# Hotel delivery robot

## Who needs it
Mid-size hotels have too few staff at night to carry towels, drinks and snacks to rooms. They want a self-driving carrier with a locked bin. It has no arm: the guest takes the order out.

## Carrying and handing over
- Payload 10 kg. A box 220 x 220 mm and 200 mm high must fit.
- Lower edge of the loading opening 500 to 700 mm above the floor.
- Opens within 4 s, only for the right guest. No closing part presses with more than 50 N.
- Guests stand close to it in narrow corridors.

## Driving
- 1 m/s on the level; stops from full speed within 0.5 m on a dry floor.
- Ramps of 8 degrees, sills of 10 mm, lift gaps of 30 mm.
- Notices people, glass and table edges.
- Runs 8 hours on a charge; recharges within 6 hours.

## Size and mass
- Passes doors 700 mm clear and turns round in a lift.
- At most 550 mm wide and long, 1,050 mm high, 45 kg empty.

## Charging dock (existing)
- 48 V, 3 A. Two sprung tongues on the centre line, 102 and 129 mm above the floor, reach up to 12 mm behind the robot's front.

## Safety
- Emergency stop to ISO 13850.
- Touching something with its front stops it.
- Stays put on a ramp when off, yet staff can push it away by hand.
- Empty, it withstands a push of 80 N at its top.

## Environment
Indoors, on carpet, wood and stone. A drink spilt at the opening must not reach the electrics.

## Business
1,500 a year. Middle of the market: cost matters, but guests see and touch it, so the outside must look finished. Processes and suppliers are open.

**Design reasoning**

## What the brief asks of the wheels

I size the drive at the limit: 45 kg plus 10 kg on 8 degrees. The slope pulls with 55 x 9.81 x sin 8° = 75 N, or 2.6 N m at each of two 140 mm wheels. Accelerating at 0.5 m/s² adds 1 N m and rolling about 0.4 N m, so each wheel needs 4 N m.

Stopping from 1.2 m/s at 2 m/s² takes 1.2² / (2 x 2) = 0.36 m. Only the driven tyres brake, so they must carry a good share of the weight.

## A round body, and a door that stays inside it

| Choice | Taken | Alternative | Why it loses |
|---|---|---|---|
| Footprint | round, 500 | square, 550 | its diagonal sweeps 778 when it turns |
| Door | leaf turning round the bin | hinged leaf | about 300 mm of door swings at the guest |
| Drive | hub motors | geared motors inboard | only 34 mm is free between wheel carrier and battery tray |
| Tyre contact | sprung wheels | fixed wheels | the castors can lift the tyres off in a dip |
| Frame | bolted plates | welded tube | heat distortion, then machining for the door's gear seats |
| Covers | mouldings | thermoformed sheet | lugs, bosses and sockets must be bonded on |

The 500 base leaves 100 mm each side in a 700 door. The battery lies between the wheels, the electronics above it, and the bin on top with its sill at 563 mm.

## Keeping the tyres on the floor

Each hub motor hangs from a milled carrier, which slides 15 mm down and 10 mm up on two 12 mm shafts. A soft coil gives 38 N. From ride height a rubber spring bears too, with 24 N. With a wheel set of about 4 kg, each tyre presses with some 102 N empty and 122 N with a full bin.

Full, the two tyres carry 244 of 451 N. Braking at 2 m/s² then needs a grip of 0.204 / 0.54 = 0.38, which a dry floor should give. Six castors share the rest. They are sprung by 4 mm, so that one first meets a sill with only about its own share.

The wheel stands 43 mm outside its shafts: 122 N x 43 mm = 5.2 N m, shared by two ball bushes 57 long. Over about 40 mm inside each bush that is 66 N against a rating of 657 N.

The motors give 8.5 N m rated and 25.5 peak against the 4 N m needed. Spring brakes of 4 N m each hold the 2.6 N m of the ramp.

## Turning the door without pinching

The smoked leaf, radius 198, turns 88 degrees about a vertical axis through the bin. It hangs from a 608 bearing. A bar on its lower edge runs past four rollers 45 degrees apart, and spans 96 degrees, so two rollers always guide it.

A 60 rpm worm motor drives an 18-tooth pinion and a sector cut from a 158-tooth circle, 8.8 to 1. The leaf weighs about 0.45 kg: on the ramp it asks 0.45 x 9.81 x sin 8° x 0.18 = 0.11 N m plus friction, and the drive gives 2 N m. The driver limits the current to 0.4 A, about 0.37 N m at the motor. That is 0.37 x 8.8 / 0.198 = 16 N at the leaf.

A rear upright on the side where the door opens would stand in the leaf's path. So two front uprights carry the top bridge, and the rear shell supports it at both sides. A gutter under the doorway drains spills through a hose to below the battery.

## Touch and stop

Both front skirts float as one bumper with 6 mm of travel. Its switches open after about 1.3 mm. The remaining 4.7 mm absorbs √(2 x 2 x 0.0047) = 0.14 m/s at most (the drives' delay, still to be measured, lowers it), so scanner and sonars must slow the robot near obstacles. The front above the skirts needs soft pressure-sensitive strips that stop the drives too; their depth, and the speed near people, have to be worked out and tested. The charging blades lie 7 and 9.5 mm behind the widest line: the dock reaches them, a flat wall doesn't.

The red stop button passes through a yellow hatch and stands 15 mm proud. The drives brake first; after 0.8 s two switches in series cut the wheels and the brakes close. A rocker behind the hatch releases the brakes for pushing.

## Making 1,500 a year

That volume pays for moulds where shape and looks count. Flat structure stays with the laser, which needs no tooling.

| Pieces | Material | Process and its demands |
|---|---|---|
| Skirts, collar, shells, bin and roof, hatch | ABS | injection moulding; mostly 3 mm walls, drafted along one draw |
| Cap, bib, jamb trim, contact block | PC-ABS (block V0) | injection moulding |
| Light ring, door leaf | PC | injection moulding; gates on hidden edges |
| Sector, door track, gutter | acetal | injection moulding |
| Chassis, battery tray and strap, brackets, switch panel | S235 | laser, bent where needed, coated; inner bend radius one thickness |
| Deck, body floor, shelf, brace, bridge, door carrier | aluminium 5052-H32 | laser, bent where needed; gear and bearing seats reamed in one jig |
| Wheel carriers, axle caps | aluminium 6061-T6 | milled; sawn and drilled |
| Deck posts, spring seats, bearing housing | aluminium 6061-T6 | turned |
| Slot posts, magnet posts, spindle | 11SMnPb30 | turned, zinc plated |
| Guide shafts | hardened shaft steel | ends turned and tapped |
| Uprights | aluminium 6063-T6 | 20 x 20 profile, sawn and tapped |
| Pinion, bumper bushes | brass C360 | hobbed; turned |
| Pads and mat | EPDM | die cut |

Bought: hub motors with drive and brake, castors, ball bushes, a 48 V 15 Ah pack, worm motor, computers, scanner, depth camera, sonars, switches and fasteners.

## Leads that move, leads that climb

The motor leads are tied to the carriers and rise in a slack loop through lined openings in the deck. One trunk and two data cables climb a front upright, outside the door's sweep. Ties hold the sensors' leads under the deck.

## Building upward, opening from the front

Castors, shafts and wheel sets go on the chassis; then battery, equipped deck, skirts and light ring. Body floor, shelf, bin, and bridge with door follow. Rear shell, bib and cap come next, then the front shell and last the hatch.

Two screws in the scanner slot and four snap studs hold the front shell, behind which lie boards, computer and the screws of the other upper covers. The rear skirt slides off four loosened screws, and the battery comes out that way.

## Check against the brief

| Target | Verdict |
|---|---|
| 10 kg | drive and suspension met by calculation; bin and frame to be tested |
| Box 220 x 220 x 200 | met: opening about 244 x 230 with the door open, 254 deep |
| Loading edge 500 to 700 | met: 563 |
| Opens in 4 s | met: 88 / 32 = 2.8 s |
| At most 50 N | 16 N calculated; to be tested |
| Opens only for the right guest | the worm locks it; forcing to be tested. How the guest is recognised isn't shown and has to be worked out |
| 1 m/s | met: 1.2 |
| Stop in 0.5 m | met: 0.36, if the grip is 0.38 or more and the drives react within 0.14 / 1.2 = 0.12 s |
| 8 degree ramp, driving and parked | met for torque; grip to be tested |
| 10 mm sill | to be tested. From rest a drive wheel needs a grip of at least 36 / 60 = 0.6, so it must arrive rolling |
| 30 mm gap | a castor sinks 3.7 mm; to be tested |
| People, glass, table edges | to be tested |
| 8 hours | 720 Wh / 80 W estimated = 9 h; to be tested |
| Recharge in 6 hours | 15 Ah / 3 A = 5 h with all else off. For 6 h the electronics may draw 3 - 15 / 6 = 0.5 A, so computer and screen must sleep in the dock; to be tested |
| 700 door, turning in a lift | met: 500 round |
| 550, 1,050, 45 kg | met: 500, 950, estimated 36 kg |
| Dock | met for heights and reach; charging to be tested. A 48 V lithium pack fills only well above 48 V: I must ask the buyer for the dock's true voltage, and if it is 48 V, the power board needs a step-up converter, which leaves less than 3 A for the pack and lengthens the charge |
| ISO 13850 | missed by the stop button's place; the rest to be assessed |
| Touch stops it | missed above the skirts, which end 214 up; on the skirts it works up to 0.14 m/s |
| Pushed by hand | met with a working battery, missed with a failed one: the brakes stay on, so a small reserve battery must feed their release |
| 80 N at the top | missed |
| Spilt drink | missed for a full glass: the gutter holds 45 ml and its spout passes some 20 ml/s, so a glass tipped in at once overflows its low inner wall, above switches and computer. It needs more depth and more spouts, then to be tested |
| Carpet, wood and stone; finished look | to be tested |
| Cost | not costed; to be worked out before moulds are ordered |

The push is the main weakness. Even on a rigid base the robot tips sideways at 353 N x 170 / 950 = 63 N; on its springs I estimate 50 N or so in the worst direction. The full 550 width would bring only about 72 N. So the base must grow to 550, with its wheels and castors further out, and ballast low in it must bring the robot to 45 kg: some 50 x 195 / 170 x 45 / 36 = 72 N on the springs. The top must also come down below 950 x 72 / 80 = 855, since the 50 N is only an estimate; how far sill, cap and stiffer wheel springs allow that has to be worked out, and the push tested.

The stop button sits at the rear, 420 mm up, so people must bend to reach it. It must move to the top of the cap, and its leads must climb with the trunk.

You won't find these changes in the model that follows yet. All of them bear on safety, so I can't release it until they are in and tested.

design.py (build123d, millimetres) builds the pieces and their assembly, and ends with product, the parts list, where each made piece names the folder of its shop programs. Its other words: bodies: what moves as one, the first standing still; joins: how the copies of a body hold; joints: a tree, each at 0 in the pose drawn; stops: copies that meet at the end of a range; couples: gears, screws, belts and cables; followers: pushed along until they touch; rolls: how it runs on the floor; springs: their two ends; order: each copy with the way it comes from, and how far; show: about six seconds of the product at work; along: threaded on before the wire is fixed; bends: pressed aside as the other moves; carries: the load of its use; yearly: how many are made in a year; spec: the ratings, loads, sizes and flows of such a product; drives: what moves each axis; tools: tool points with their payload; harnesses: wires and cables with their ends, holds and runs, cut to length. Part 1 of 4:

FILE: design.py
"""Hotel delivery robot: a round two-wheel base, a bin behind a turning door, and a sloping cap with a touchscreen."""
from collections import namedtuple
from functools import cache
from math import acos, asin, atan, cos, degrees, pi, radians, sin, sqrt, tan

from build123d import *

# The sensor face looks along -y, the door along +y. Bearings round z count from +x.
WALL = 3  # of all large mouldings
GAP = 0.4  # at a seam
LAP = 5  # tongue behind a seam
DRAFT, PIN_DRAFT = 1, 0.6
TIGHT = 0.09  # interference of a moulded seat on metal
CUT_PLAY, REAMED_PLAY = 0.2, 0.03  # of a spigot in a laser-cut hole, and in a reamed one
BREAK, LEAD_IN = 0.5, 0.8  # chamfers on edges and on shaft ends
CLEAR = {2: 2.4, 3: 3.4, 3.5: 4, 4: 4.5, 5: 5.5, 6: 6.6}  # screw: clearance hole
PITCH = {2: 0.4, 3: 0.5, 4: 0.7, 5: 0.8, 6: 1, 8: 1.25}
BOSS = {2.9: (6, 2.3), 3.5: (7, 2.8)}  # tapping screw: boss, pilot hole

# Base
BASE_R, BASE_Z, BASE_ARC = 250, 148, 340  # widest radius, its height, radius of the side's curve
CURL_R, CURL_Z, CURL_IN = 16, 47, 227  # rolled lower edge
SKIRT_SEAM_Z = 154
RING_Z0, RING_Z1 = 214, 236
RING_WALL, RING_IN, RING_GAP = 2.5, 224, 1.2
DOCK_WINDOW = (46, 20)
CONTACT_SLOT, CONTACT_Z = (36, 9), (102, 129)
REAR_PORT_D, REAR_PORT_Z, VENT_D, VENT_Z = 11, 160, 9, 78
GATE_LAND = (-45, 45)  # the skirts' edges are flat at their gates and bevelled elsewhere
LUG_W, LUG_SEAT = 16, 6
LOW_LUGS = [(60, 204), (160, 140)]
HIGH_LUG, RING_FOOT = (110, 180), 8

# Bumper: both front skirts, screwed together, float with the dock sensor on eight bushes, and two springs hold them forward.
# The foremost fixed parts, light ring and charging blades, lie 6.7 and 7 behind the skirts' widest line.
BUMPER_TRAVEL, BUMPER_BEARINGS = 6, (-55, -125)  # where its switches stand
PLUNGER_CASE, PLUNGER_HOLES, PLUNGER_D, PLUNGER_TIP = (49.2, 19, 17.5), 25.4, 8, 37
PLUNGER_GAP, PLUNGER_TRAVEL = 0.8, 5.9  # the switches open after 1.3 of the bumper's travel, and follow the rest
SEAM_BOSSES, SEAM_EAR, SEAM_EAR_FOOT, SKIRT_LAP = [(80, -221, 146), (208, -116, 146)], (14, 2.5), 5, 8
BUMPER_LUG, BUMPER_RIM, BUMPER_BUSH, BUMPER_FLANGE = (24, 9), 11, (8, 3.6), (20, 1.5)
BUMPER_SPRING_AT, BUMPER_PRONG = (88, -196), (6.5, 12)
BUMPER_SPRING_D, BUMPER_SPRING_WIRE, BUMPER_SPRING_L, BUMPER_SPRING_FREE, BUMPER_SPRING_COILS = 10, 0.8, 22, 34, 8  # 8 N each

# Scanner slot
SLOT_Z0, SLOT_Z1, SLOT_DRAFT, SLOT_R = 259, 291, 0.6, 12
SLOT_NOSE, SLOT_END = (0, -192), (250, 10)  # the back wall's V
SLOT_SCREW = (185, -28, 278)
LIDAR_Y, LIDAR_D = -188, 62

# Body
WAIST_R, WAIST_Z, TAPER, FLARE_ARC = 211, 460, 0.7, 1020
CAP_Z, CAP_SLOPE = 836, 20  # the seam under the cap, on the axis
TONGUE_Z = (SLOT_Z1 + 6, CAP_Z - 5)
BIB_EDGE = [(0, 724), (52, 728), (82, 740), (101, 760), (118, 790), (135, 829), (153, 858), (182, 882)]  # x, z
BEAD_W, BEAD_H, BIB_LAP, BIB_OPENING = 6, 1.2, 12, (-60, -0.03)  # the opening is drawn forward from this y, and falls for draft
POCKET_SIDE = [(-215, 898), (-182, 878), (-158, 826), (-215, 780)]  # y, z: roof, camera face, floor
POCKET_MOUTH, POCKET_BACK, POCKET_Z, POCKET_R = (90, 67), (78, 58), (785, 896), 15  # half widths above and below
CAMERA_TILT, CAMERA_AT, CAMERA_WINDOW = 25, (-168, 848), (116, 20)
SLIT, SLIT_Z, SLIT_EYE, SLIT_EYE_Z, SLIT_PITCH = (100, 6), 883, (16, 10), 882, 28
POCKET_TAB, POCKET_TAB_AT, POCKET_BLEND = (11, 5), (51, 866), 1.5
SONAR_X, SONAR_Z, SONAR_PITCH, SONAR_D, SONAR_Y = 31, 764, 26, 16, -181
SONAR_BEZEL, SONAR_OVAL, RELIEF = 20, 24, 0.7
SONAR_BOSS_X = 60
SILL_Z, JAMB_X, TRIM_W, SILL_W, TRIM_T, TRIM_FLARE, TRIM_LIP = 563, 141, 8, 5, 2, 34, 10
FLANK_LINE, FLANK_DEPTH = [(4, 304), (10, 330), (13, 362), (15.3, 410), (16, 470), (16, 830)], 1  # bearing, z
SHIELD_EDGE, SHIELD_DEPTH = [(0, 333), (45, 341), (82, 372), (112, 430), (131, 500), (139, 570)], 0.8
HATCH, HATCH_Z, HATCH_R, HATCH_GAP, FINGER_GAP = (150, 52), 414, 15, 1.5, (104, 11)
HATCH_WALL, HATCH_COLLAR, HATCH_COLLAR_GAP = 2.5, 1.4, 1  # the collar's wall, and its gap to the stop button's seat
MAGNET, MAGNET_AT, MAGNET_POST_D, MAGNET_THREAD, MAGNET_SOCKET = (10, 2), (45, 198, 420), 12, 10, 8
REAR_BOSSES = [(115, 170, 320), (34, 183, 485)]
COLLAR_BOSSES, COLLAR_EAR = [(60, -203, 304), (150, -150, 304)], 2.5
STUD_BOSSES = [(55, -180, 488), (80, -159, 690)]
BIB_BOSS = (102, -158, 874)  # above the door motor, where a driver reaches it
BRIDGE_BOSS, GUSSET_Z = (189, 14, 822), 766  # the rear shell carries the bridge at both sides

# Cap, in the sloping frame of its screen
SCREEN_SLOPE, RIM_SLOPE = 16, 18.5
CAP_FOOT, CAP_TOP, CAP_H, CAP_SHIFT, CAP_EDGE = (205, 216), (192, 201), 49, -11, 7
CAP_BEAD, CAP_BEAD_Y, CAP_BEAD_H = (208, 217), 4.5, 4  # runs along both flanks, and seats the cap on the shells
DISH_RIM, DISH_Z, DISH_BLEND = 16, 42, 10
PLINTH_W, PLINTH_Y, PLINTH_Z = 206, -32, 58  # width, edge toward the door, top
SCREEN_WINDOW, SCREEN_Y = (174, 110), -104
NOTCH_TONGUE, NOTCH_CORNER, NOTCH_SIDE = 134, (94, 97), 142
SPEAKER_AT, GRILLE_D, GRILLE_PITCH = (132, -84), 2, 4.5
MIC_Y, MIC_R, MIC_D, MIC_BEARINGS = 62, 32, 2.5, range(30, 360, 60)
PINHOLES, PINHOLE_D = [(-86, 41), (-97, -132)], 1.6  # beside the microphones and beside the screen
CAP_BOSS_X, CAP_BOSS_Y, CAP_BOSS_Z = 154, (-22, 24), 18
SCREEN_BOSS_X, SCREEN_BOSS_Y, SCREEN_BACK = 75 / 2, (-176, -14), 27  # the straps take the screen by its VESA 75 threads
MIC_BOSS_X, SPEAKER_HOLES, CAP_SEAT = 45, 33, 30

# Door and bin
DOOR_R, DOOR_Z0, DOOR_Z1, DOOR_HALF, DOOR_TRAVEL = 198, 514, 829, 50, 88
DOOR_CURL, DOOR_CURL_Z, DOOR_CROWN, DOOR_IN = 32, 786, 17, 112
DOOR_SCREW_R, DOOR_SCREWS = 121, (55, 90, 125)
BIN_R, BIN_HALF, BIN_BACK, BIN_CORNER, BIN_Z0, BIN_Z1, BIN_MOUTH, BIN_SILL_R = 186, 146, -122, 40, 532, 793, 128, 193
BIN_FEET = [(90, -60), (-90, -60), (90, 90), (-90, 90), (0, 15)]
FELT = (200, 8, 8)  # narrows the gap to the door at both jambs to about 1 mm
ROOF_EDGE, FASCIA = 95, (240, 18)
LAMP_Y, LAMP_WINDOW, LAMP_BOARD, LAMP_SCREWS, LAMP_Z = 30, (96, 14), (134, 36), 124, 806

# Frame: five plates, one over the other
THICK, PLATE, THIN = 4, 3, 2
CHASSIS_Z, DECK_Z, FLOOR_Z, SHELF_Z, BRIDGE_Z = 80, 208, 300, 505, 836  # undersides
CHASSIS_TOP, BRIDGE_TOP = CHASSIS_Z + THICK, BRIDGE_Z + THICK
DECK_TOP, FLOOR_TOP, SHELF_TOP = (z + PLATE for z in (DECK_Z, FLOOR_Z, SHELF_Z))
CHASSIS_R, DECK_R, FLOOR_R, SHELF_R = 228, 222, 202, 203
POST_D, POST_THREAD, PILOT_D, PILOT_L = 16, 15, 10, 2.5
STANDOFF_AT, SLOT_POSTS = (175, 105), [(122, -68), (140, 120)]
LOW_UPRIGHT, HIGH_UPRIGHT = (150, 78), (100, -142)
PROFILE, PROFILE_SLOT, PROFILE_LIP, PROFILE_CORE = 20, 6.2, 1.8, 4.2  # 20 x 20 slot 6 extrusion
BRACE, BRACE_Z, BRACE_SCREWS, BRACE_LEG_X, BRACE_LEG_W = (220, 130), 640, 64, 78, 12
BRACE_Y = HIGH_UPRIGHT[1] - PROFILE / 2
BIB_REST, BIB_REST_Z = (24, 49), 725  # a tongue of the brace backs the bib's lower edge behind the front shell
TRUNK_AT = (-126, -138)  # where the cables pass the shelf
CLINCH = {4: (5.4, 7.9, 2), 5: (6.4, 8.7, 2)}  # shank, body, height
FLANGE_NUT = {4: (7, 4.6, 10, 0.8)}  # flats, height, flange, its edge
STANDOFF_D = {3: 4.2, 4: 7.1}
STUD_GROMMET, CABLE_GROMMET = (10, 5.4), (20, 15)  # hole, bore

# Wheels and suspension: each wheel slides straight up on two shafts. A soft coil keeps it on the floor in a dip, and a stiff rubber spring bears on it from ride height.
WHEEL_D, WHEEL_W, TRACK, RIM_D = 140, 45, 340, 116
AXLE_D, AXLE_FLATS, AXLE_BORE, AXLE_Z = 16, 12, 7.5, WHEEL_D / 2
GUIDE_X, GUIDE_Y, GUIDE_D, GUIDE_PILOT, DROOP, BUMP = 127, 45, 12, 8, 15, 10
BUSH_D, BUSH_L, BUSH_GROOVE, BUSH_SPAN, BUSH_CLIP = 21, 57, (20, 1.3), 46, (26, 1.2)  # ball bush LM12L and its DIN 471 circlips
CARRIER_W, CARRIER_L, CARRIER_H, DROOP_PAD = 30, 120, 43, (24, 6)
BUSH_Z = CHASSIS_TOP + DROOP_PAD[1] + DROOP + BUSH_L / 2
AXLE_CAP, AXLE_SCREWS, AXLE_THREAD, AXLE_GROOVE, AXLE_NIP = (50, 10), 34, 17, AXLE_D + 0.1, 0.5
SPRING_D, SPRING_WIRE, SPRING_L, SPRING_FREE, SPRING_COILS, SPRING_POCKET = 25, 2, 60, 80, 7, 15  # 38 N
SPRING_Z, SPRING_SEAT = BUSH_Z + CARRIER_H / 2 - SPRING_POCKET, SPRING_D + 1
SEAT_D, SPIGOT_D, BUFFER, BUFFER_THREAD = 28, 19, (15, 25), 11
BUFFER_SQUEEZE = 1  # 24 N; with the coil and its own weight a wheel bears 102 N, and 122 N with a full bin
SPIGOT_L = SPRING_L - BUFFER[1] + BUFFER_SQUEEZE
CASTOR_PAIRS, NOSE_CASTOR, TAIL_CASTOR = [(122, -116), (122, 123)], (0, -168), (0, 173)  # as far out as they can swivel inside the skirt
CASTOR_TRAVEL, CASTOR_RACE, CASTOR_PIN = 4, (30, 7), (8, 31.5)
CASTOR_D, CASTOR_W, CASTOR_TREAD, CASTOR_TRAIL, CASTOR_PLATE, CASTOR_HOLES = 65, 40, 13, 16, (42, 4), 32

# Battery, charging and base sensors
BATTERY, PAD_T, TRAY_PLAY, TRAY_H, TRAY_STUD, STRAP_W, STRAP_STUD = (150, 240, 96), 3, 1, 30, (50, 95), 40, (10, 20)
BATTERY_Z = CHASSIS_TOP + THIN + PAD_T
DOCK_Y, DOCK_W, DOCK_SCREW, BLOCK_SCREW_X, SENSOR_SCREW = 231, 70, (20, 210), 25, (28, 157)
CONTACT_Y, EYES_Y, EYES_SCREW_Z = DOCK_Y - BUMPER_TRAVEL, 235, 160  # the dock's sprung tongues reach the blades through the slots
BLOCK_Z = sum(CONTACT_Z) / 2
NOSE_L, CONTACT, CONTACT_SHANK = (10.5, 13), (28, 2, 3), (24, 19)
CONTACT_TAG, CONTACT_SCREW, BARB = 9, (7.5, 27), 0.3
LIDAR_BASE, LIDAR_TOP, LIDAR_HOLES = (60, 41), 287, 44
RESISTOR, RESISTOR_AT, RESISTOR_HOLES = (30, 80, 13), (165, 15), 92

# Boards and computers
BOARD_T, BOARD_CORNER, BOARD_EDGE, BOARD_LIFT = 1.6, 2, 5, 10
POWER_BOARD, POWER_Y, DRIVER_D = (190, 100), 114, 8
MOTION_BOARD, MOTION_Y = (130, 70), -20
DOOR_BOARD, DOOR_BOARD_Z = (120, 70), 625
COMPUTER, COMPUTER_Y, COMPUTER_HOLES = (150, 100, 46), 0, (166, 70)
FAN_Y, FAN, FAN_T, FAN_BORE, FAN_HOLES = 112, 60, 15, 57, 50
PANEL_Y, PANEL_W, PANEL_SCREW, ROCKER_X = 175, 144, (45, 158), 28
STOP_Y, STOP_Z, STOP_HEAD, STOP_RISE, STOP_TRAVEL = 200, MAGNET_AT[2], (30, 14), 27, 4  # the red head stands proud of the yellow hatch, also when latched
STOP_SEAT, STOP_SEAT_Z = (30, 40), 399  # a joggled tongue of the switch panel, which carries the button and backs the hatch
CAMERA_BODY, CAMERA_BACK, CAMERA_HOLES = (124, 29, 26), 30, 95
CAMERA_EYES = (-38, 12, 36)
SCREEN_PANEL, SCREEN_POD, GASKET_T, GASKET_GAP = (186, 124, 9), (120, 96), 1.5, 1
ANTENNAS = [(100, 10), (100, 45), (-100, 10)]

# Door drive
MODULE, SECTOR_TEETH, PINION_TEETH, BACKLASH = 1.5, 158, 18, 0.4
PINION_BEARING, SECTOR_IN, SECTOR_W, PINION_W, PINION_PLAY = 225, 93, 7, 8, 0.08
SECTOR_SPAN = [PINION_BEARING + teeth * 360 / SECTOR_TEETH for teeth in (-3, 42)]
PINION_TURN = PINION_BEARING - 180  # a tooth points at the sector
SECTOR_SCREW_R, SECTOR_SCREWS, SECTOR_PEGS, PEG_D = 101, (232, 269, 306), (242, 296), 3
CARRIER_Z = DOOR_Z1 - WALL - PLATE
GEARBOX, GEARBOX_END, GEARBOX_HOLES, GEARBOX_BOSS, CAN_D, CAN_L, SHAFT_D, SHAFT_FLAT = (46, 32, 25), 14.5, (33, 18), 10, 24.4, 31, 6, 5.5
BEARING_Z, HOUSING_D, HOUSING_PILOT, HOUSING_SCREW_R = BRIDGE_TOP + 3, 48, 24, 19
STRIKER_R, STRIKER_BEARING, SWITCH_HOLES = 45, 314, 9.5
RUNNER, RUNNER_R, RUNNER_HALF, RUNNER_LEAD = (3, 12), 194.75, 48, 2
ROLLER_D, ROLLER_PLAY, ROLLERS = 20, 0.6, (113, 68, 23, -22)
TRACK_IN, TRACK_LIP, TRACK_H, TRACK_ARC, TRACK_START, TRACK_SCREW_R, TRACK_SCREWS = 187, 200, 12, 83.5, -47, 182, (10, 78)
GUTTER_H, GUTTER_IN, GUTTER_RIM, GUTTER_HALF, GUTTER_SCREWS = 4.5, 189.4, (206, 20), 52, (48, 90, 132)
GUTTER_DEPTH, GUTTER_FALL, SPOUT_R, SPOUT_BEARING, SPOUT = 14, 3, 195.8, 64, (10.4, 7.2, 20)  # it holds 45 ml
GUTTER_REST = (3, 1.5)  # a rib at each ear takes the door's runner when a hand leans on the leaf
HOSE, HOSE_HOLE, HOSE_Z, HOSE_CLIP = (13, 10), 14, (45, 490), (0.8, 7)

# Cable ways, lined with rubber edging: sizes, and places on deck and body floor
SMALL_WAY, LARGE_WAY, WAY_R = (32, 62), (120, 36), 12
DECK_WAYS = {SMALL_WAY: [(95, 20), (-95, 20)], LARGE_WAY: [(0, 42), (0, 188)]}
FLOOR_WAYS = {SMALL_WAY: [(66, 108), (-66, 108)], LARGE_WAY: [(0, -108)]}

# Cable ties: place of the two slots, and the way the cables run
DECK_TIES = [(95, -45, 90), (-95, -45, 90), (20, -130, 90), (20, 10, 90), (-30, 130, 90), (-165, -20, 0)]
FLOOR_TIES = [(-95, -125, 0)]
BRIDGE_TIES, BRIDGE_WAY = [(74, -98, 90), (-15, -70, 0)], (74, -126)
BRACE_TIES, PANEL_TIE = [(-41, 55, 90), (-18, 55, 90), (40, 55, 90)], (-62, 62)

UP = (Align.CENTER, Align.CENTER, Align.MIN)
DOWN = (Align.CENTER, Align.CENTER, Align.MAX)


def sloping(y, z, angle):
    """A plane through (0, y, z) that falls toward the door by angle."""
    return Plane((0, y, z), (1, 0, 0), (0, sin(radians(angle)), cos(radians(angle))))


SEAM = sloping(0, CAP_Z, CAP_SLOPE)
CAP = sloping(0, CAP_Z, SCREEN_SLOPE)
CAP_FOOT_PLANE = sloping(0, 0, CAP_SLOPE - SCREEN_SLOPE)
CAMERA = sloping(*CAMERA_AT, -90 - CAMERA_TILT)


def polar(r, angle):
    return r * cos(radians(angle)), r * sin(radians(angle))


def both(*points):
    """Each point and its twin on the other side of the robot."""
    return [(side * p[0], *p[1:]) for p in points for side in (1, -1)]


def four(x, y):
    return both((x, -y), (x, y))


def facing(y):
    """An upright sketch plane at y, seen from the front."""
    return Plane.XZ.offset(-y)


def slab(x=(-400, 400), y=(-400, 400), z=(-100, 1100)):
    return Solid.make_box(x[1] - x[0], y[1] - y[0], z[1] - z[0], Plane((x[0], y[0], z[0])))


def above(plane, offset=0):
    return plane.location * slab((-600, 600), (-600, 600), (offset, 900))


def slot_plane(z, way):
    """Floor (way -1) or roof (way 1) of the scanner slot, at height z at the front."""
    return sloping(-RING_IN, z, way * SLOT_DRAFT)


@cache
def base_solid(depth=0):
    """All that lies deeper than depth under the skin of skirt and light ring."""
    centre = Vector(BASE_R - BASE_ARC, BASE_Z)
    low = degrees(asin((CURL_Z - BASE_Z) / (BASE_ARC - CURL_R)))
    curl = centre + polar(BASE_ARC - CURL_R, low)
    with BuildPart() as base:
        with BuildSketch(Plane.XZ):
            with BuildLine():
                foot = ThreePointArc(*[curl + polar(CURL_R - depth, a) for a in (-90, -50, low)])
                side = ThreePointArc(*[centre + polar(BASE_ARC - depth, a) for a in (low, 0, 17)])
                Polyline(side @ 1, (0, (side @ 1).Y), (0, (foot @ 0).Y), foot @ 0)
            make_face()
        revolve(axis=Axis.Z)
    return base.part


def base_r(z, depth):
    return BASE_R - BASE_ARC + sqrt((BASE_ARC - depth) ** 2 - (z - BASE_Z) ** 2)


def body_r(z):
    x, rise = polar(FLARE_ARC, TAPER)
    return WAIST_R - (z - WAIST_Z) * tan(radians(TAPER)) if z > WAIST_Z else WAIST_R + x - sqrt(FLARE_ARC ** 2 - (WAIST_Z + rise - z) ** 2)


@cache
def body_solid(depth=0):
    """All that lies deeper than depth under the body's skin: a slim cone that flares toward the ring."""
    centre = Vector(WAIST_R, WAIST_Z) + polar(FLARE_ARC, TAPER)
    with BuildPart() as body:
        with BuildSketch(Plane.XZ):
            with BuildLine():
                flare = ThreePointArc(*[centre - Vector(polar(FLARE_ARC + depth, a)) for a in (15, 8, TAPER)])
                top = flare @ 1 + polar(500, 90 + TAPER)
                Polyline(flare @ 1, top, (0, top.Y), (0, (flare @ 0).Y), flare @ 0)
            make_face()
        revolve(axis=Axis.Z)
    return body.part


def bosses(tips, way, length, screw=3.5):
    """Drafted screw bosses from their tips toward the wall, and their pilot holes."""
    d, pilot = BOSS[screw]
    planes = [Plane(tip, z_dir=way) for tip in tips]
    return ([Solid.make_cone(d / 2, d / 2 + length * tan(radians(DRAFT)), length, p) for p in planes],
            [Solid.make_cone(pilot / 2, pilot / 2 - length * tan(radians(PIN_DRAFT)), length, p) for p in planes])


def within(solids, room):
    return [piece for solid in solids for piece in (solid & room).solids()]


def shield(edge, grow=0, top=960):
    """A symmetric shield outline through half of its points, grown outward and open to the top."""
    last = len(edge) - 1
    half = [(x + grow * min(1, k / 3.5) * (k < last), z - grow * (1 if k in (0, 1, last) else 0.6)) for k, (x, z) in enumerate(edge)]
    x, z = half[-1]
    with BuildSketch() as outline:
        with BuildLine():
            Spline(*[(-u, v) for u, v in half[:0:-1]], *half)
            Polyline((x, z), (x + 8, top), (-x - 8, top), (-x, z))
        make_face()
    return outline.sketch


def shield_prism(edge, grow, y, lean):
    """That outline drawn outward from y, leaning up or down for draft."""
    with BuildPart() as prism:
        extrude(facing(y) * shield(edge, grow), amount=190, dir=(0, y / abs(y), lean))
    return prism.part


# ---------------------------------------------------------------- skirt, light ring and collar

def lugs(points, z, slot=CLEAR[4], width=LUG_W, seat=LUG_SEAT):
    """Level lugs from the skirt's wall to screws at the points: drafted, and slotted at the tip."""
    with BuildPart() as lug:
        for y, grow in ((-seat, -0.11), (60, 0.55)):
            with BuildSketch(facing(y)):
                Rectangle(width + y / 6, WALL + 2 * grow)
        loft(ruled=True)
        if slot:
            with BuildSketch():
                with Locations((0, -seat)):
                    SlotCenterToCenter(2 * seat, slot, rotation=90)
            extrude(amount=WALL, both=True, mode=Mode.SUBTRACT)
    return within([Location((x, y, z + WALL / 2), (0, 0, 180 * (y < 0))) * lug.part for x, y in points], base_solid(WALL / 2))


def course(low, high):
    """The room of one course of the skirt. Its edges fall away to both sides, which gives them draft."""
    def ridge(z, way):
        r = base_r(z, 1)
        return [(0, z + way), (r - 10, z + way), (r, z), (r + 20, z + 2 * way)]

    with BuildPart() as room:
        with BuildSketch(Plane.XZ):
            Polygon(*ridge(low, 1), (300, (low + high) / 2), *ridge(high, -1)[::-1], align=None)
        revolve(axis=Axis.Z)
    return room.part


@cache
def skirt_wall():
    with BuildPart() as wall:
        add(base_solid())
        add(base_solid(WALL), mode=Mode.SUBTRACT)
        Cylinder(CURL_IN, 2 * RING_Z1, mode=Mode.SUBTRACT)
        add(course(0, RING_Z0), mode=Mode.INTERSECT)
    return wall.part


@cache
def front_skirt():
    with BuildPart() as skirt:
        add(skirt_wall() & slab(y=(-400, -BUMPER_TRAVEL - GAP / 2)))  # the side seams leave room for the travel
        add(base_solid(WALL / 2 - 0.55) & slab(y=(-SKIRT_LAP - GAP - BUMPER_TRAVEL, 10), z=(CURL_Z + 10, 400)), mode=Mode.SUBTRACT)  # rebate for the rear skirt's tongue
        with BuildSketch(facing(-CURL_IN)):
            with Locations((0, SKIRT_SEAM_Z)):
                SlotOverall(*DOCK_WINDOW)
            with Locations(*[(0, z) for z in CONTACT_Z]):
                SlotOverall(*CONTACT_SLOT)
        extrude(amount=40, mode=Mode.SUBTRACT)
    return skirt.part


def front_course(low, high):
    return front_skirt() & (course(low, high) - slab(x=GATE_LAND) + slab(x=GATE_LAND, z=(low, high)))


BUMPER_SCREWS = both(*[(x, -y) for x, y in LOW_LUGS])
TOP_LUG_Z = DECK_TOP + GAP / 2
BUMPER_HOLES = [(x, y - BUMPER_TRAVEL / 2, CHASSIS_Z) for x, y in BUMPER_SCREWS]
TOP_HOLES = [(x, y - BUMPER_TRAVEL / 2, TOP_LUG_Z + WALL + GAP) for x, y in BUMPER_SCREWS]
BUMPER_SPRINGS = both((*BUMPER_SPRING_AT, CHASSIS_Z + THICK / 2))


def lower_skirt_moulding():
    posts, pilots = bosses(both(*SEAM_BOSSES), (0, -1, 0), 30)
    with BuildPart() as seat:  # a rib with a tongue in the spring's bore
        with BuildSketch(facing(-BUMPER_SPRING_L)):
            Rectangle(1.8, BUMPER_SPRING_D + 3)
        extrude(amount=12, taper=-PIN_DRAFT)
        with BuildSketch(facing(-BUMPER_SPRING_L)):
            Rectangle(1.8, BUMPER_SPRING_D - 2.4)
        extrude(amount=-3, taper=3)
    with BuildPart() as skirt:
        add(front_course(0, SKIRT_SEAM_Z - GAP))
        add(within(posts, base_solid(WALL / 2)))
        add(within(pilots, base_solid(WALL - 0.5)), mode=Mode.SUBTRACT)
        add(lugs(BUMPER_SCREWS, CHASSIS_Z - WALL - GAP, 0, *BUMPER_LUG))
        add(within([Pos(p) * seat.part for p in BUMPER_SPRINGS], base_solid(WALL / 2)))
    return skirt.part


def drilled_skirt(moulding, holes):
    with BuildPart() as skirt:
        add(moulding)
        with Locations(*holes):  # their edges meet the bushes at both ends of the travel
            Cylinder((BUMPER_BUSH[0] + BUMPER_TRAVEL) / 2, 2 * WALL, align=DOWN, mode=Mode.SUBTRACT)
    return skirt.part


def make_lower_skirt():
    return drilled_skirt(lower_skirt_moulding(), BUMPER_HOLES)


def make_bumper_bush():
    with BuildPart() as bush:
        Cylinder(BUMPER_BUSH[0] / 2, BUMPER_BUSH[1], align=UP)
        chamfer(bush.edges().sort_by(Axis.Z)[-1], BREAK / 2)
        Cylinder(BUMPER_FLANGE[0] / 2, BUMPER_FLANGE[1], align=DOWN)
        Hole(CLEAR[4] / 2)
    return bush.part


def make_bumper_spring():
    with BuildPart() as spring:
        Cylinder(BUMPER_SPRING_D / 2, BUMPER_SPRING_L, align=UP)
        Hole(BUMPER_SPRING_D / 2 - BUMPER_SPRING_WIRE)
    return spring.part


def web_plan():
    """A seam ear's web from above: it widens toward the wall."""
    half, reach = SEAM_EAR[0] / 2, 150
    root = half + reach * tan(radians(1))
    with BuildSketch() as plan:
        Polygon((half, 0), (-half, 0), (-root, -reach), (root, -reach), align=None)
    return plan.sketch


def seam_ears():
    """Ears that hang from level webs behind the seam, onto the lower skirt's bosses."""
    (width, thick), seam = SEAM_EAR, SKIRT_SEAM_Z - SEAM_BOSSES[0][2]
    with BuildPart() as ear:
        with BuildSketch(Plane.YZ):
            Polygon((0, seam), (0, seam + thick), (-30, seam + thick + 0.5), (-30, seam + 0.4), align=None)
        extrude(amount=width, both=True)
        extrude(web_plan(), amount=20, mode=Mode.INTERSECT)
        with Locations((0, 0, -SEAM_EAR_FOOT)):
            Box(width, thick, SEAM_EAR_FOOT + seam + thick, align=(Align.CENTER, Align.MIN, Align.MIN))
        with Locations(facing(0)):
            Hole(CLEAR[3.5] / 2)
    return within([Pos(p) * ear.part for p in both(*SEAM_BOSSES)], base_solid(WALL / 2))


def upper_skirt_moulding():
    posts, pilots = bosses(both((SENSOR_SCREW[0], -EYES_Y - WALL, EYES_SCREW_Z)), (0, -1, 0), 12, 2.9)
    r = base_r(RING_Z0, WALL / 2 + GAP)
    with BuildPart() as rim:  # stiffens the top edge between the lugs
        with BuildSketch(Plane.XZ):
            Polygon((r, RING_Z0 - WALL - 0.4), (r, RING_Z0 - 0.3), (r - BUMPER_RIM, RING_Z0 - 0.8), (r - BUMPER_RIM, RING_Z0 - WALL + 0.4), align=None)
        revolve(axis=Axis.Z)
        split(bisect_by=facing(-2 * SKIRT_LAP - BUMPER_TRAVEL))
    with BuildPart() as skirt:
        add(front_course(SKIRT_SEAM_Z + GAP, RING_Z1))
        add(rim.part)
        add(lugs(BUMPER_SCREWS, TOP_LUG_Z, 0, *BUMPER_LUG))
        add(seam_ears())
        add(within(posts, base_solid(WALL / 2)))
        add(within(pilots, base_solid(WALL - 0.5)), mode=Mode.SUBTRACT)
    return skirt.part


def make_upper_skirt():
    return drilled_skirt(upper_skirt_moulding(), TOP_HOLES)


def make_rear_skirt():
    with BuildPart() as skirt:
        add(skirt_wall() & slab(y=(-SKIRT_LAP, 400)))
        add(slab(y=(-10, GAP / 2), z=(0, RING_Z1)) - (base_solid(WALL / 2 + 0.1) & slab(z=(CURL_Z + 12, 400))), mode=Mode.SUBTRACT)  # leaves the tongue
        with BuildSketch(facing(CURL_IN)):
            with Locations(*[(0, z) for z in CONTACT_Z]):  # air outlets
                SlotOverall(*CONTACT_SLOT)
            with Locations((0, REAR_PORT_Z)):
                Circle(REAR_PORT_D / 2)
            with Locations((0, VENT_Z)):
                Circle(VENT_D / 2)
        extrude(amount=-40, mode=Mode.SUBTRACT)
        add(lugs(both(*LOW_LUGS), CHASSIS_Z - WALL))
        add(lugs(both(HIGH_LUG), RING_Z0 - WALL, RING_FOOT + 0.6))  # these only slide onto the ring's feet
    return skirt.part


def make_light_ring():
    foot, web = RING_Z0 + RING_GAP, RING_Z1 - RING_WALL
    with BuildPart() as ring:
        add(base_solid() & slab(z=(foot, RING_Z1)))
        add(base_solid(RING_WALL) & slab(z=(0, web)), mode=Mode.SUBTRACT)
        with Locations((0, 0, foot)):  # inner wall, which carries the strip
            Cone(RING_IN + RING_WALL, RING_IN + RING_WALL + 0.2, web - foot, align=UP)
            Cone(RING_IN, RING_IN + 0.3, RING_Z1 - foot, align=UP, mode=Mode.SUBTRACT)
        for x, y in four(*HIGH_LUG):
            with Locations(Plane((x, y, RING_Z0), (x, y, 0), (0, 0, 1))):
                with Locations((4, 0, RING_GAP)):
                    Box(20, 14, RING_WALL, align=UP)
                with Locations((0, 0, -WALL)):  # stands on the deck
                    Cone(RING_FOOT / 2 - 0.1, RING_FOOT / 2, WALL + RING_GAP, align=UP)
                Cylinder(CLEAR[4] / 2, 10, mode=Mode.SUBTRACT)
        with BuildSketch(Plane.YZ.offset(2 - RING_IN)):  # way for the strip's tail
            with Locations((0, RING_Z0 + 8)):
                Trapezoid(14, 16, 85)
        extrude(amount=-7, mode=Mode.SUBTRACT)
    return ring.part


def slot_room(grow):
    """The scanner's free space: a flat wedge in front of a V-shaped wall."""
    (x, y), nose = SLOT_END, SLOT_NOSE[1]
    back = grow * sqrt(x * x + (y - nose) ** 2) / x
    with BuildPart() as room:
        with BuildSketch(Plane.XY.offset(SLOT_Z0 - 20)):
            Polygon((-x, -300), (x, -300), (x, y + back), (0, nose + back), (-x, y + back), align=None)
        extrude(amount=80)
        split(bisect_by=slot_plane(SLOT_Z0 - grow, -1), keep=Keep.TOP)
        split(bisect_by=slot_plane(SLOT_Z1 + grow, 1), keep=Keep.BOTTOM)
        fillet([e for e in room.edges() if abs(abs(e.center().X) - x / 2) < 1], SLOT_R + grow)
    return room.part


def collar_ears():
    with BuildPart() as ears:
        for x, y, z in both(*COLLAR_BOSSES):
            with BuildSketch(facing(y)):
                with Locations((x, z - 3.5)):
                    RectangleRounded(14, 17, 1)
                with Locations((x, z)):
                    Circle(CLEAR[3.5] / 2, mode=Mode.SUBTRACT)
            extrude(amount=-COLLAR_EAR)
    return ears.part


def make_collar():
    with BuildPart() as collar:
        add(body_solid() & slab(y=(-400, -GAP / 2), z=(RING_Z1 + GAP, 400)))
        split(bisect_by=slot_plane(SLOT_Z1 + WALL, 1), keep=Keep.BOTTOM)
        add(body_solid(WALL) - slot_room(WALL), mode=Mode.SUBTRACT)
        cups = [Plane(p, z_dir=(0, -1, 0)) for p in both(SLOT_SCREW)]
        with Locations(*cups):
            Cone(6.5, 7, 24, align=UP)
        add(slot_room(0), mode=Mode.SUBTRACT)
        with Locations(*[cup.offset(WALL) for cup in cups]):
            Cone(4.3, 4.8, 24, align=UP, mode=Mode.SUBTRACT)
            Cylinder(CLEAR[4] / 2, 4 * WALL, mode=Mode.SUBTRACT)
        with BuildSketch(Plane.XY.offset(SLOT_Z0 - 10)) as gate:  # the collar slides over the scanner from the front
            with Locations((0, LIDAR_Y)):
                Circle(LIDAR_D / 2 + 1)
                Trapezoid(LIDAR_D + 11, 60, 86, rotation=180, align=(Align.CENTER, Align.MAX))
        add(extrude(amount=60, mode=Mode.PRIVATE) - above(slot_plane(SLOT_Z1, 1)), mode=Mode.SUBTRACT)
        add(collar_ears())
    return collar.part


# ---------------------------------------------------------------- body shells

def make_front_shell():
    posts, pilots = bosses(both(*COLLAR_BOSSES, *STUD_BOSSES), (0, -1, 0), 32)
    with BuildPart() as shell:
        add(body_solid() & slab(y=(-400, -GAP / 2)))
        add(body_solid(-BEAD_H) & shield_prism(BIB_EDGE, BEAD_W + 5, -60, 0.015))  # rolled edge round the bib
        add(body_solid(WALL), mode=Mode.SUBTRACT)
        add(body_solid(WALL / 2 - 0.1) & slab(y=(-LAP - GAP, 10)), mode=Mode.SUBTRACT)  # rebate for the rear shell's tongue
        split(bisect_by=slot_plane(SLOT_Z1 + WALL + GAP, 1), keep=Keep.TOP)
        split(bisect_by=SEAM.offset(-GAP), keep=Keep.BOTTOM)
        add(shield_prism(BIB_EDGE, 0, *BIB_OPENING), mode=Mode.SUBTRACT)
        add(within(posts, body_solid(WALL / 2)))
        add(within(pilots, body_solid(WALL - 0.5)), mode=Mode.SUBTRACT)
    return shell.part


def doorway(grow, flare):
    """The door opening, grown all round; flare is the draft of its sides, outward if positive."""
    with BuildPart() as way:
        with BuildSketch(facing(150)):
            with Locations((0, SILL_Z - grow + 55 * tan(radians(flare)))):
                Rectangle(2 * (JAMB_X + grow), 400, align=(Align.CENTER, Align.MIN))
        face = way.pending_faces[0]
        extrude(face, amount=-90, taper=-flare)
        extrude(face, amount=40, taper=flare)
    return way.part


def hatch_outline(grow=0):
    """Level above and bowed below, with round corners."""
    w, top = HATCH[0] / 2, HATCH_Z + HATCH[1] / 2
    with BuildSketch() as outline:
        with BuildLine():
            ThreePointArc((-w, top), (0, top - HATCH[1]), (w, top))
            Line((w, top), (-w, top))
        make_face()
        fillet(outline.vertices(), HATCH_R)
        if grow:
            offset(amount=grow)
    return facing(180) * outline.sketch


def flank_grooves():
    """The joint line down each flank, which bends forward to the scanner slot. Its floor runs out toward the rear, for draft."""
    line = [(*polar(body_r(z), a), z) for a, z in FLANK_LINE]
    with BuildPart() as grooves:
        with BuildSketch(Plane.YZ):
            with BuildLine():
                *bend, top = [(y, z) for _, y, z in line]
                Spline(*bend)
                Polyline(bend[-1], top, (90, top[1]), (90, bend[0][1]), bend[0])
            make_face()
        extrude(amount=BASE_R)
        with BuildSketch(Plane.XZ):
            with BuildLine():
                *bend, top = [(x - FLANK_DEPTH + y * tan(radians(DRAFT)), z) for x, y, z in line]
                Spline(*bend)
                Polyline(bend[-1], top, (BASE_R, top[1]), (BASE_R, bend[0][1]), bend[0])
            make_face()
        extrude(amount=80, dir=(-tan(radians(DRAFT)), 1, 0), mode=Mode.INTERSECT)
        mirror(about=Plane.YZ)
    return grooves.part


def bridge_brackets():
    """A screw boss at each side, held off the wall by a level web and a strut."""
    x, y, z = BRIDGE_BOSS
    with BuildPart() as brackets:
        for foot in (z, GUSSET_Z):
            with BuildSketch(facing(y)):
                SlotCenterPoint(((x + WAIST_R - 5) / 2, (z + foot) / 2), (x, z), THIN)
            extrude(amount=-60, taper=-PIN_DRAFT)
        add(bosses([BRIDGE_BOSS], (0, 1, 0), 40)[0])
        add(bosses([BRIDGE_BOSS], (0, 1, 0), 17)[1], mode=Mode.SUBTRACT)
        add(body_solid(WALL / 2), mode=Mode.INTERSECT)
        split(bisect_by=SEAM.offset(-GAP), keep=Keep.BOTTOM)
        mirror(about=Plane.YZ)
    return brackets.part


def make_rear_shell():
    posts, pilots = bosses(both(*REAR_BOSSES), (0, 1, 0), 28)
    with BuildPart() as shell:
        add(body_solid() & slab(y=(-LAP, 400), z=(RING_Z1 + GAP, 1000)))
        split(bisect_by=SEAM.offset(-GAP), keep=Keep.BOTTOM)
        add(body_solid(WALL), mode=Mode.SUBTRACT)
        add(slab(y=(-10, GAP / 2)) - (body_solid(WALL / 2 + 0.1) & slab(z=TONGUE_Z)), mode=Mode.SUBTRACT)  # leaves the tongue
        add((shield_prism(SHIELD_EDGE, 0, 100, 0) & slab(z=(0, SILL_Z - TRIM_W))) - body_solid(SHIELD_DEPTH), mode=Mode.SUBTRACT)  # sunk field under the door
        add(doorway(WALL, DRAFT), mode=Mode.SUBTRACT)
        start = FLANK_LINE[-1][0] + 0.1
        with BuildSketch(Plane.XZ.rotated((0, 0, start))):  # joint line at the sill's height
            with Locations((body_r(SILL_Z) + 0.1, SILL_Z)):
                Rectangle(1, 1, rotation=45)
        revolve(axis=Axis.Z, revolution_arc=180 - 2 * start, mode=Mode.SUBTRACT)
        add(flank_grooves(), mode=Mode.SUBTRACT)
        extrude(hatch_outline(HATCH_GAP), amount=60, dir=(0, 1, 0), mode=Mode.SUBTRACT)
        add(bridge_brackets())
        add(within(posts, body_solid(WALL / 2)))
        add(within(pilots, body_solid(WALL + 0.5)), mode=Mode.SUBTRACT)
    return shell.part


HATCH_COLLAR_END = Plane((0, STOP_Y + HATCH_COLLAR_GAP, STOP_Z), z_dir=(0, 1, 0))


def hatch_bore(grow=0):
    """The way for the stop button's head; it widens outward."""
    r = STOP_HEAD[0] / 2 + HATCH_GAP + grow
    return Solid.make_cone(r, r + STOP_RISE * tan(radians(PIN_DRAFT)), STOP_RISE, HATCH_COLLAR_END)


def make_hatch():
    """The power switch's cover, and the stop button's yellow ground. A collar stiffens it round the head, over which it pulls off."""
    seats, r = [Plane(p, z_dir=(0, 1, 0)) for p in both(MAGNET_AT)], MAGNET[0] / 2 - 0.6
    cores = [Solid.make_cone(r, r - 0.3, 20, seat) for seat in seats]
    with BuildPart() as hatch:
        extrude(hatch_outline(), amount=60, dir=(0, 1, 0))
        add(body_solid(SHIELD_DEPTH + HATCH_WALL), mode=Mode.SUBTRACT)
        with BuildSketch(facing(180)):  # finger gap
            with BuildLine():
                low = HATCH_Z - HATCH[1] / 2
                edge = ThreePointArc((-FINGER_GAP[0] / 2, low + FINGER_GAP[1] + 5), (0, low + FINGER_GAP[1]), (FINGER_GAP[0] / 2, low + FINGER_GAP[1] + 5))
                Polyline(edge @ 1, (HATCH[0] / 2, low - 5), (-HATCH[0] / 2, low - 5), edge @ 0)
            make_face()
        extrude(amount=60, dir=(0, 1, 0), mode=Mode.SUBTRACT)
        add(hatch_bore(HATCH_COLLAR))
        add(hatch_bore(), mode=Mode.SUBTRACT)
        with Locations(*seats):
            with Locations((0, 0, -MAGNET_SOCKET)):  # a socket that sits square on the post
                Cone(MAGNET_POST_D / 2 + 1.6, MAGNET_POST_D / 2 + 1.9, 30, align=UP)
                Cone(MAGNET_POST_D / 2 + 0.35, MAGNET_POST_D / 2 + 0.2, MAGNET_SOCKET + 0.5, align=UP, mode=Mode.SUBTRACT)
            Cone(MAGNET[0] / 2 + 0.1, MAGNET[0] / 2 + 0.05, MAGNET[1], align=UP, mode=Mode.SUBTRACT)
        add(within(cores, body_solid(SHIELD_DEPTH + HATCH_WALL - 0.3)), mode=Mode.SUBTRACT)
        add(body_solid(SHIELD_DEPTH), mode=Mode.INTERSECT)
    return hatch.part


def make_jamb_trim():
    x, top = JAMB_X + TRIM_W, CAP_Z - 48
    with BuildPart() as trim:
        with BuildSketch(facing(80)):
            with BuildLine():
                Polyline((0, SILL_Z - SILL_W), (x, SILL_Z - SILL_W), (x, top - TRIM_FLARE - 10))
                flare = Spline((x, top - TRIM_FLARE - 10), (x + 10, top - 6), (x + TRIM_FLARE, top + 14), tangents=((0, 1), (1, 0.6)))
                Line(flare @ 1, (0, top + 14))
                mirror(about=Plane.YZ)
            make_face()
        extrude(amount=-150)
        add(body_solid(-TRIM_T - 0.1), mode=Mode.INTERSECT)
        add(body_solid(-0.1) - doorway(WALL - 0.6, DRAFT), mode=Mode.SUBTRACT)  # leaves a lip that lines the opening
        add(body_solid(TRIM_LIP), mode=Mode.SUBTRACT)
        add(doorway(0, DRAFT), mode=Mode.SUBTRACT)
        split(bisect_by=SEAM.offset(-GAP), keep=Keep.BOTTOM)
    return trim.part


def pocket(grow):
    """The bib's camera pocket, or with grow its inner side."""
    with BuildPart() as room:
        for y, (high, low) in ((-212, POCKET_MOUTH), (-150, POCKET_BACK)):
            with BuildSketch(facing(y)) as mouth:
                z0, z1 = POCKET_Z[0] - grow, POCKET_Z[1] + grow
                Polygon((-low - grow, z0), (low + grow, z0), (high + grow, z1), (-high - grow, z1), align=None)
                fillet(mouth.vertices(), POCKET_R + grow)
        loft()
        with BuildSketch(Plane.YZ) as side:
            Polygon(*POCKET_SIDE[::-1], align=None)
            fillet(side.vertices().sort_by(Axis.X)[2:], 4)
            if grow:
                offset(amount=grow)
        extrude(amount=120, both=True, mode=Mode.INTERSECT)
    return room.part


def make_bib():
    face = WALL + 0.3
    posts, pilots = bosses(both(BIB_BOSS), (0, -1, 0), 22)
    small_posts, small_pilots = bosses(both((SONAR_BOSS_X, SONAR_Y, SONAR_Z)), (0, -1, 0), 20, 2.9)
    with BuildPart() as bib:
        add(body_solid(face) & shield_prism(BIB_EDGE, BIB_LAP + 4, -50, 0.03))
        split(bisect_by=SEAM.offset(-GAP), keep=Keep.BOTTOM)
        add(body_solid(face + WALL) - pocket(WALL), mode=Mode.SUBTRACT)
        add(within(posts + small_posts, body_solid(face + WALL / 2)))
        add(within(pilots + small_pilots, body_solid(face + WALL - 0.5)), mode=Mode.SUBTRACT)
        add(pocket(0), mode=Mode.SUBTRACT)
        skin = min((f for f in bib.faces() if f.inner_wires()), key=lambda f: f.bounding_box().min.Y)
        fillet(skin.inner_wires()[0].edges(), POCKET_BLEND)
        with BuildSketch(facing(-150)):
            with Locations((0, CAMERA_AT[1])):
                SlotOverall(*CAMERA_WINDOW)
            with Locations((0, SLIT_Z)):
                SlotOverall(*SLIT)
            with Locations((0, SLIT_EYE_Z)):
                RectangleRounded(*SLIT_EYE, 2)
            with Locations(*both((SONAR_X, SONAR_Z))), GridLocations(SONAR_PITCH, 0, 2, 1):
                Circle(SONAR_D / 2 + 0.3)
        extrude(amount=70, mode=Mode.SUBTRACT)
        with BuildSketch(facing(-180)):  # each pair of ports lies in a shallow oval, with a bezel round each port
            with Locations(*both((SONAR_X, SONAR_Z))):
                SlotCenterToCenter(SONAR_PITCH, SONAR_OVAL)
                with GridLocations(SONAR_PITCH, 0, 2, 1):
                    Circle(SONAR_BEZEL / 2, mode=Mode.SUBTRACT)
        add(extrude(amount=40, mode=Mode.PRIVATE) - body_solid(face + RELIEF), mode=Mode.SUBTRACT)
        with BuildSketch(facing(-150)):  # two sunk tabs over the camera's window
            with Locations(*both(POCKET_TAB_AT)):
                RectangleRounded(*POCKET_TAB, 1)
        add(extrude(amount=40, mode=Mode.PRIVATE) & above(CAMERA, -RELIEF), mode=Mode.SUBTRACT)
    return bib.part


# ---------------------------------------------------------------- cap

@cache
def cap_solid(depth=0):
    """All that lies deeper than depth under the cap's skin: a leaning band, a dished top and the screen's plinth."""
    rim = sloping(0, CAP_H - depth, RIM_SLOPE - SCREEN_SLOPE)

    def oval(plane, radii, inset, y=CAP_SHIFT):
        with BuildSketch(plane) as outline:
            with Locations((0, y)):
                Ellipse(radii[1] - inset, radii[0] - inset, rotation=90)
        return outline.sketch

    with BuildPart() as plinth:
        with BuildSketch(Plane.XY.offset(PLINTH_Z - depth)):
            with Locations((0, PLINTH_Y - 0.55 * depth)):
                RectangleRounded(PLINTH_W - 1.1 * depth, 200, 10, align=(Align.CENTER, Align.MAX))
        extrude(amount=-20, taper=-30)
        fillet(plinth.faces().sort_by(Axis.Z)[-1].edges(), 4 - depth)
        loft([oval(rim.offset(z), CAP_TOP, DISH_RIM - 5 + 0.5 * z) for z in (-16, 14)], mode=Mode.INTERSECT)
    with BuildPart() as cap:
        loft([oval(CAP_FOOT_PLANE.offset(-depth / 3), CAP_FOOT, depth, 0), oval(rim, CAP_TOP, 0.8 * depth)])
        fillet(cap.faces().sort_by(Axis.Z)[-1].edges(), CAP_EDGE - depth)
        dish = loft([oval(rim.offset(z), CAP_TOP, DISH_RIM - 0.4 * depth - z) for z in (-18, 4)], mode=Mode.PRIVATE)
        dish &= slab(z=(DISH_Z - depth, 100))
        add(dish.solid().fillet(DISH_BLEND + depth, dish.faces().sort_by(Axis.Z)[0].edges()), mode=Mode.SUBTRACT)
        add(plinth.part)
        if not depth:
            loft([oval(CAP_FOOT_PLANE.offset(z), CAP_BEAD, z / 4, CAP_BEAD_Y) for z in (0, CAP_BEAD_H)])
    return cap.part

def door_notch(grow):
    (x, y), side = NOTCH_CORNER, JAMB_X + grow
    with BuildPart() as notch:
        with BuildSketch(Plane.XY.offset(CAP_H)) as outline:
            with BuildLine():
                ThreePointArc((-x, y - grow), (0, NOTCH_TONGUE - grow), (x, y - grow))
                for s in (1, -1):
                    RadiusArc((s * x, y - grow), (s * (side - 2), NOTCH_SIDE), -s * 55)
                Polyline((side - 2, NOTCH_SIDE), (side + 18, 260), (-side - 18, 260), (2 - side, NOTCH_SIDE))
            make_face()
            fillet(outline.vertices().group_by(Axis.Y)[0], 14 + grow)
        extrude(amount=75, dir=(0, 0.06, -1))
    return notch.part


def grille():
    """Speaker holes: a close field that thins out toward the door."""
    x, y = SPEAKER_AT
    return both(*[(x + (i - 2.5) * GRILLE_PITCH, y + (k - 3) * GRILLE_PITCH) for i in range(6) for k in range(15) if k < 8 or (i + 2 * k) % 3 == 0])


def speaker_screws():
    return both(*[(SPEAKER_AT[0] + u, SPEAKER_AT[1] + v, CAP_SEAT) for u, v in four(SPEAKER_HOLES / 2, SPEAKER_HOLES / 2)[1:3]])


def make_cap():
    posts, pilots = bosses(both(*[(CAP_BOSS_X, y, CAP_BOSS_Z) for y in CAP_BOSS_Y], *[(SCREEN_BOSS_X, y, SCREEN_BACK) for y in SCREEN_BOSS_Y]), (0, 0, 1), 32)
    small_posts, small_pilots = bosses(both((MIC_BOSS_X, MIC_Y, CAP_SEAT)) + speaker_screws(), (0, 0, 1), 32, 2.9)
    with BuildPart() as cap:
        add(cap_solid())
        add(cap_solid(WALL) - (door_notch(WALL) - CAP.location.inverse() * door_solid(-WALL)), mode=Mode.SUBTRACT)  # leaves a lip over the door
        add(door_notch(0), mode=Mode.SUBTRACT)
        add(within(posts + small_posts, cap_solid(WALL / 2)))
        add(within(pilots + small_pilots, cap_solid(WALL - 0.5)), mode=Mode.SUBTRACT)
        with BuildSketch(Plane.XY.offset(SCREEN_BACK + 2)):
            with Locations((0, SCREEN_Y)):
                RectangleRounded(*SCREEN_WINDOW, 2)
            with Locations(*grille()):
                Circle(GRILLE_D / 2)
            with Locations((0, MIC_Y)):
                Circle(MIC_D / 2)
                with Locations(*[polar(MIC_R, a) for a in MIC_BEARINGS]):
                    Circle(MIC_D / 2)
            with Locations(*PINHOLES):
                Circle(PINHOLE_D / 2)
        extrude(amount=CAP_H, mode=Mode.SUBTRACT)
    return cap.part


# ---------------------------------------------------------------- door and bin

@cache
def door_solid(depth=0):
    """All that lies deeper than depth inside the drum that the door leaf is part of."""
    lean = tan(radians(TAPER))
    centre = Vector(DOOR_R - (DOOR_CURL_Z - DOOR_Z0) * lean - DOOR_CURL, DOOR_CURL_Z)
    with BuildPart() as drum:
        with BuildSketch(Plane.XZ):
            with BuildLine():
                curl = ThreePointArc(*[centre + polar(DOOR_CURL - depth, a) for a in (TAPER, 40, 90 - DOOR_CROWN)])
                top, end = DOOR_Z1 - depth, curl @ 1
                Polyline(end, (end.X - (top - end.Y) / tan(radians(DOOR_CROWN)), top), (0, top), (0, DOOR_Z0 - 60), (DOOR_R - depth + 60 * lean, DOOR_Z0 - 60), curl @ 0)
            make_face()
        revolve(axis=Axis.Z)
    return drum.part


def make_door_leaf():
    with BuildPart() as leaf:
        with BuildSketch(Plane.XY.offset(DOOR_Z0)):
            Polygon((0, 0), polar(400, 90 - DOOR_HALF), polar(400, 90 + DOOR_HALF), align=None)
        extrude(amount=330, dir=(0, 0.015, 1))
        add(door_solid(), mode=Mode.INTERSECT)
        add(door_solid(WALL), mode=Mode.SUBTRACT)
        with BuildSketch(Plane.XY.offset(DOOR_Z1)):
            Circle(DOOR_IN)
            with Locations(*[polar(DOOR_SCREW_R, a) for a in DOOR_SCREWS]):
                Circle(CLEAR[4] / 2)
        extrude(amount=-10, mode=Mode.SUBTRACT)
    return leaf.part


def bin_plan(z, depth=0):
    inset = depth + (BIN_Z1 - z) * tan(radians(DRAFT))
    with BuildSketch() as plan:
        with Locations((0, BIN_BACK + inset)):
            RectangleRounded(2 * (BIN_HALF - inset), 400, BIN_CORNER - inset, align=(Align.CENTER, Align.MIN))
        Circle(BIN_R - inset, mode=Mode.INTERSECT)
        fillet(plan.vertices().group_by(Axis.Y)[-1], 16 - inset)
    return Plane.XY.offset(z) * plan.sketch


@cache
def bin_solid(depth=0):
    with BuildPart() as tub:
        loft([bin_plan(BIN_Z0 + depth, depth), bin_plan(BIN_Z1 + 5 * depth, depth)], ruled=True)
        fillet(tub.faces().sort_by(Axis.Z)[0].edges(), 7 - depth)
    return tub.part


def bin_mouth(grow=0):
    with BuildPart() as mouth:
        with BuildSketch(facing(60)) as outline:
            Polygon((4 - BIN_MOUTH - grow, SILL_Z - grow), (BIN_MOUTH + grow - 4, SILL_Z - grow), (BIN_MOUTH + grow + 2, 900), (-BIN_MOUTH - grow - 2, 900), align=None)
        extrude(amount=-200)
    return mouth.part


def make_bin():
    posts, pilots = bosses([(x, y, SHELF_TOP) for x, y in BIN_FEET], (0, 0, 1), BIN_Z0 - SHELF_TOP + 0.5)
    with BuildPart() as tub:
        add(bin_solid())
        with BuildSketch(Plane.XY.offset(SILL_Z)):  # inner sill
            Circle(BIN_SILL_R)
            with Locations((0, 100)):
                Rectangle(2 * BIN_MOUTH - 12, 100, align=(Align.CENTER, Align.MIN), mode=Mode.INTERSECT)
        extrude(amount=-WALL)
        add(bin_solid(WALL), mode=Mode.SUBTRACT)
        add(bin_mouth(), mode=Mode.SUBTRACT)
        add(posts)
        add(pilots, mode=Mode.SUBTRACT)
    return tub.part


def make_bin_roof():
    top = BIN_Z1 + WALL
    posts, pilots = bosses(both((LAMP_SCREWS / 2, LAMP_Y, LAMP_Z)), (0, 0, -1), LAMP_Z - top + 0.5, 2.9)
    with BuildPart() as roof:
        extrude(bin_plan(BIN_Z1), amount=WALL)
        extrude(bin_plan(BIN_Z1, WALL + 0.3) - bin_plan(BIN_Z1, WALL + 2.3), amount=-WALL)  # spigot in the bin
        add(slab(y=(ROOF_EDGE, 400)), mode=Mode.SUBTRACT)
        with BuildSketch(Plane.XY.offset(top)):  # fascia that hides the door's drive
            with Locations((0, ROOF_EDGE - WALL / 2)):
                Rectangle(FASCIA[0], WALL)
        extrude(amount=FASCIA[1], taper=DRAFT)
        with Locations((0, LAMP_Y, top)):
            Box(*LAMP_WINDOW, 3 * WALL, mode=Mode.SUBTRACT)
        add(posts)
        add(pilots, mode=Mode.SUBTRACT)
    return roof.part


def make_bin_mat():
    with BuildPart() as mat:
        extrude(Pos(0, 0, -BIN_Z0) * bin_plan(BIN_Z0, WALL + 5), amount=THIN)
    return mat.part


def make_lamp_lens():
    with BuildPart() as lens:
        with BuildSketch():
            RectangleRounded(LAMP_WINDOW[0] + 12, LAMP_WINDOW[1] + 12, 4)
        extrude(amount=THIN)
    return lens.part


def make_jamb_felt():
    with BuildPart() as felt:
        Box(*FELT, align=UP)
    return felt.part


def make_screen_gasket():
    with BuildPart() as gasket:
        with BuildSketch():
            RectangleRounded(*SCREEN_PANEL[:2], 3)
            RectangleRounded(SCREEN_WINDOW[0] + 1, SCREEN_WINDOW[1] + 1, 2, mode=Mode.SUBTRACT)
        extrude(amount=GASKET_T)
    return gasket.part


# ---------------------------------------------------------------- sheet metal

# A flange: where its outer face meets the plate's, the way it pointed when flat, its sizes, its bend (up is positive), and its holes (across, along, size).
Flange = namedtuple("Flange", "x y heading width length angle holes then", defaults=(90, (), ()))  # then: flanges that are bent from this one, in its plane


def setback(flange, t):
    return 2 * t * tan(radians(abs(flange.angle) / 2))  # all bends have an inner radius of one thickness


def flange_plane(flange, t):
    """The flange's outer face, with y running out along it and z into the metal."""
    out, up, a = Vector(polar(1, flange.heading)), Vector(0, 0, 1), radians(flange.angle)
    along, inward = out * cos(a) + up * sin(a), (up * cos(a) - out * sin(a)) * (1 if a > 0 else -1)
    return Plane((flange.x, flange.y, 0 if a > 0 else t), along.cross(inward), inward)


def flanges(listed, t):
    with BuildPart() as bent:
        for flange in listed:
            out, back = Vector(polar(1, flange.heading)), setback(flange, t)
            start = Vector(flange.x, flange.y, t / 2) - out * back
            way = 1 if flange.angle > 0 else -1
            across = out.cross(Vector(0, 0, way))
            with BuildSketch(Plane(start, across, out)):
                Rectangle(flange.width, t)
            revolve(axis=Axis(start + (0, 0, way * 1.5 * t), across), revolution_arc=abs(flange.angle))
            with BuildSketch(flange_plane(flange, t)) as leg:
                with Locations((0, back)):
                    Rectangle(flange.width, flange.length - back, align=(Align.CENTER, Align.MIN))
                fillet(leg.vertices().group_by(Axis.Y)[-1], 5)
                for u, v, size in flange.holes:
                    with Locations((u, v)):
                        if isinstance(size, tuple):
                            RectangleRounded(*size, mode=Mode.SUBTRACT)
                        else:
                            Circle(size / 2, mode=Mode.SUBTRACT)
                if flange.then:
                    add(reliefs(flange.then, t), mode=Mode.SUBTRACT)
            extrude(amount=t)
            if flange.then:
                add(flange_plane(flange, t).location * flanges(flange.then, t))
    return bent.part


def reliefs(listed, t):
    """What a plate loses where flanges are cut free inside its outline."""
    with BuildSketch() as cuts:
        for flange in listed:
            with Locations(Location((flange.x, flange.y), flange.heading)), Locations((-setback(flange, t), 0)):
                Rectangle(flange.length + 30, flange.width + 2 * t, align=(Align.MIN, Align.CENTER))
                with GridLocations(0, flange.width + t, 1, 2):
                    SlotOverall(2 * t + 1, t)
    return cuts.sketch


def tie_slots(ties):
    with BuildSketch() as slots:
        with Locations(*[Location((x, y), heading) for x, y, heading in ties]), GridLocations(0, 9, 1, 2):
            SlotOverall(8, 3)
    return slots.sketch


def cable_ways(ways):
    with BuildSketch() as openings:
        for size, places in ways.items():
            with Locations(*places):
                RectangleRounded(*size, WAY_R)
    return openings.sketch


def round_holes(*sets):
    """Holes from pairs of a diameter and its places."""
    with BuildSketch() as holes:
        for d, places in sets:
            with Locations(*[p[:2] for p in places]):
                Circle(d / 2)
    return holes.sketch


def grid(x, y, across, along):
    return [(x + u, y + v) for u, v in four(across / 2, along / 2)]


def board_holes(size, y=0):
    """A screw at each corner, and two more in the middle of a long board."""
    corners = grid(0, y, size[0] - 2 * BOARD_EDGE, size[1] - 2 * BOARD_EDGE)
    return corners + [(0, v) for _, v in corners[::2] if size[0] > 150]


LEVER_HINGE, LEVER_ROLLER = (-8.6, 7.6), (15, 3.2, 4.8)  # the roller's place on the pressed lever, and its diameter
LEVER_LIFT, LEVER_SPARE = 12, 2  # degrees by which a lever is pressed, and the overtravel left
SWITCH_PRESSED = LEVER_HINGE[1] + LEVER_ROLLER[1] + LEVER_ROLLER[2] / 2  # 13.2 above the holes; the switch trips between 15.3 and 13.7


def switch_place(bearing, r, z):
    """A lever switch that looks inward, and whose pressed roller reaches the radius r."""
    return Rot(0, 0, bearing + 90) * Pos(-LEVER_HINGE[0] - LEVER_ROLLER[0], -r - SWITCH_PRESSED, z)


def switch_screws(places, apart=SWITCH_HOLES):
    return [tuple((place * Pos(s * apart / 2, 0)).position)[:2] for place in places for s in (1, -1)]


PLUNGER_Z = CHASSIS_TOP + PLUNGER_CASE[2] / 2
BUMPER_SWITCHES = [Rot(0, 0, a - 90) * Pos(0, base_r(PLUNGER_Z, WALL) - PLUNGER_GAP - PLUNGER_TIP, PLUNGER_Z) for a in BUMPER_BEARINGS]
PLUNGER_SCREWS = switch_screws(BUMPER_SWITCHES, PLUNGER_HOLES)
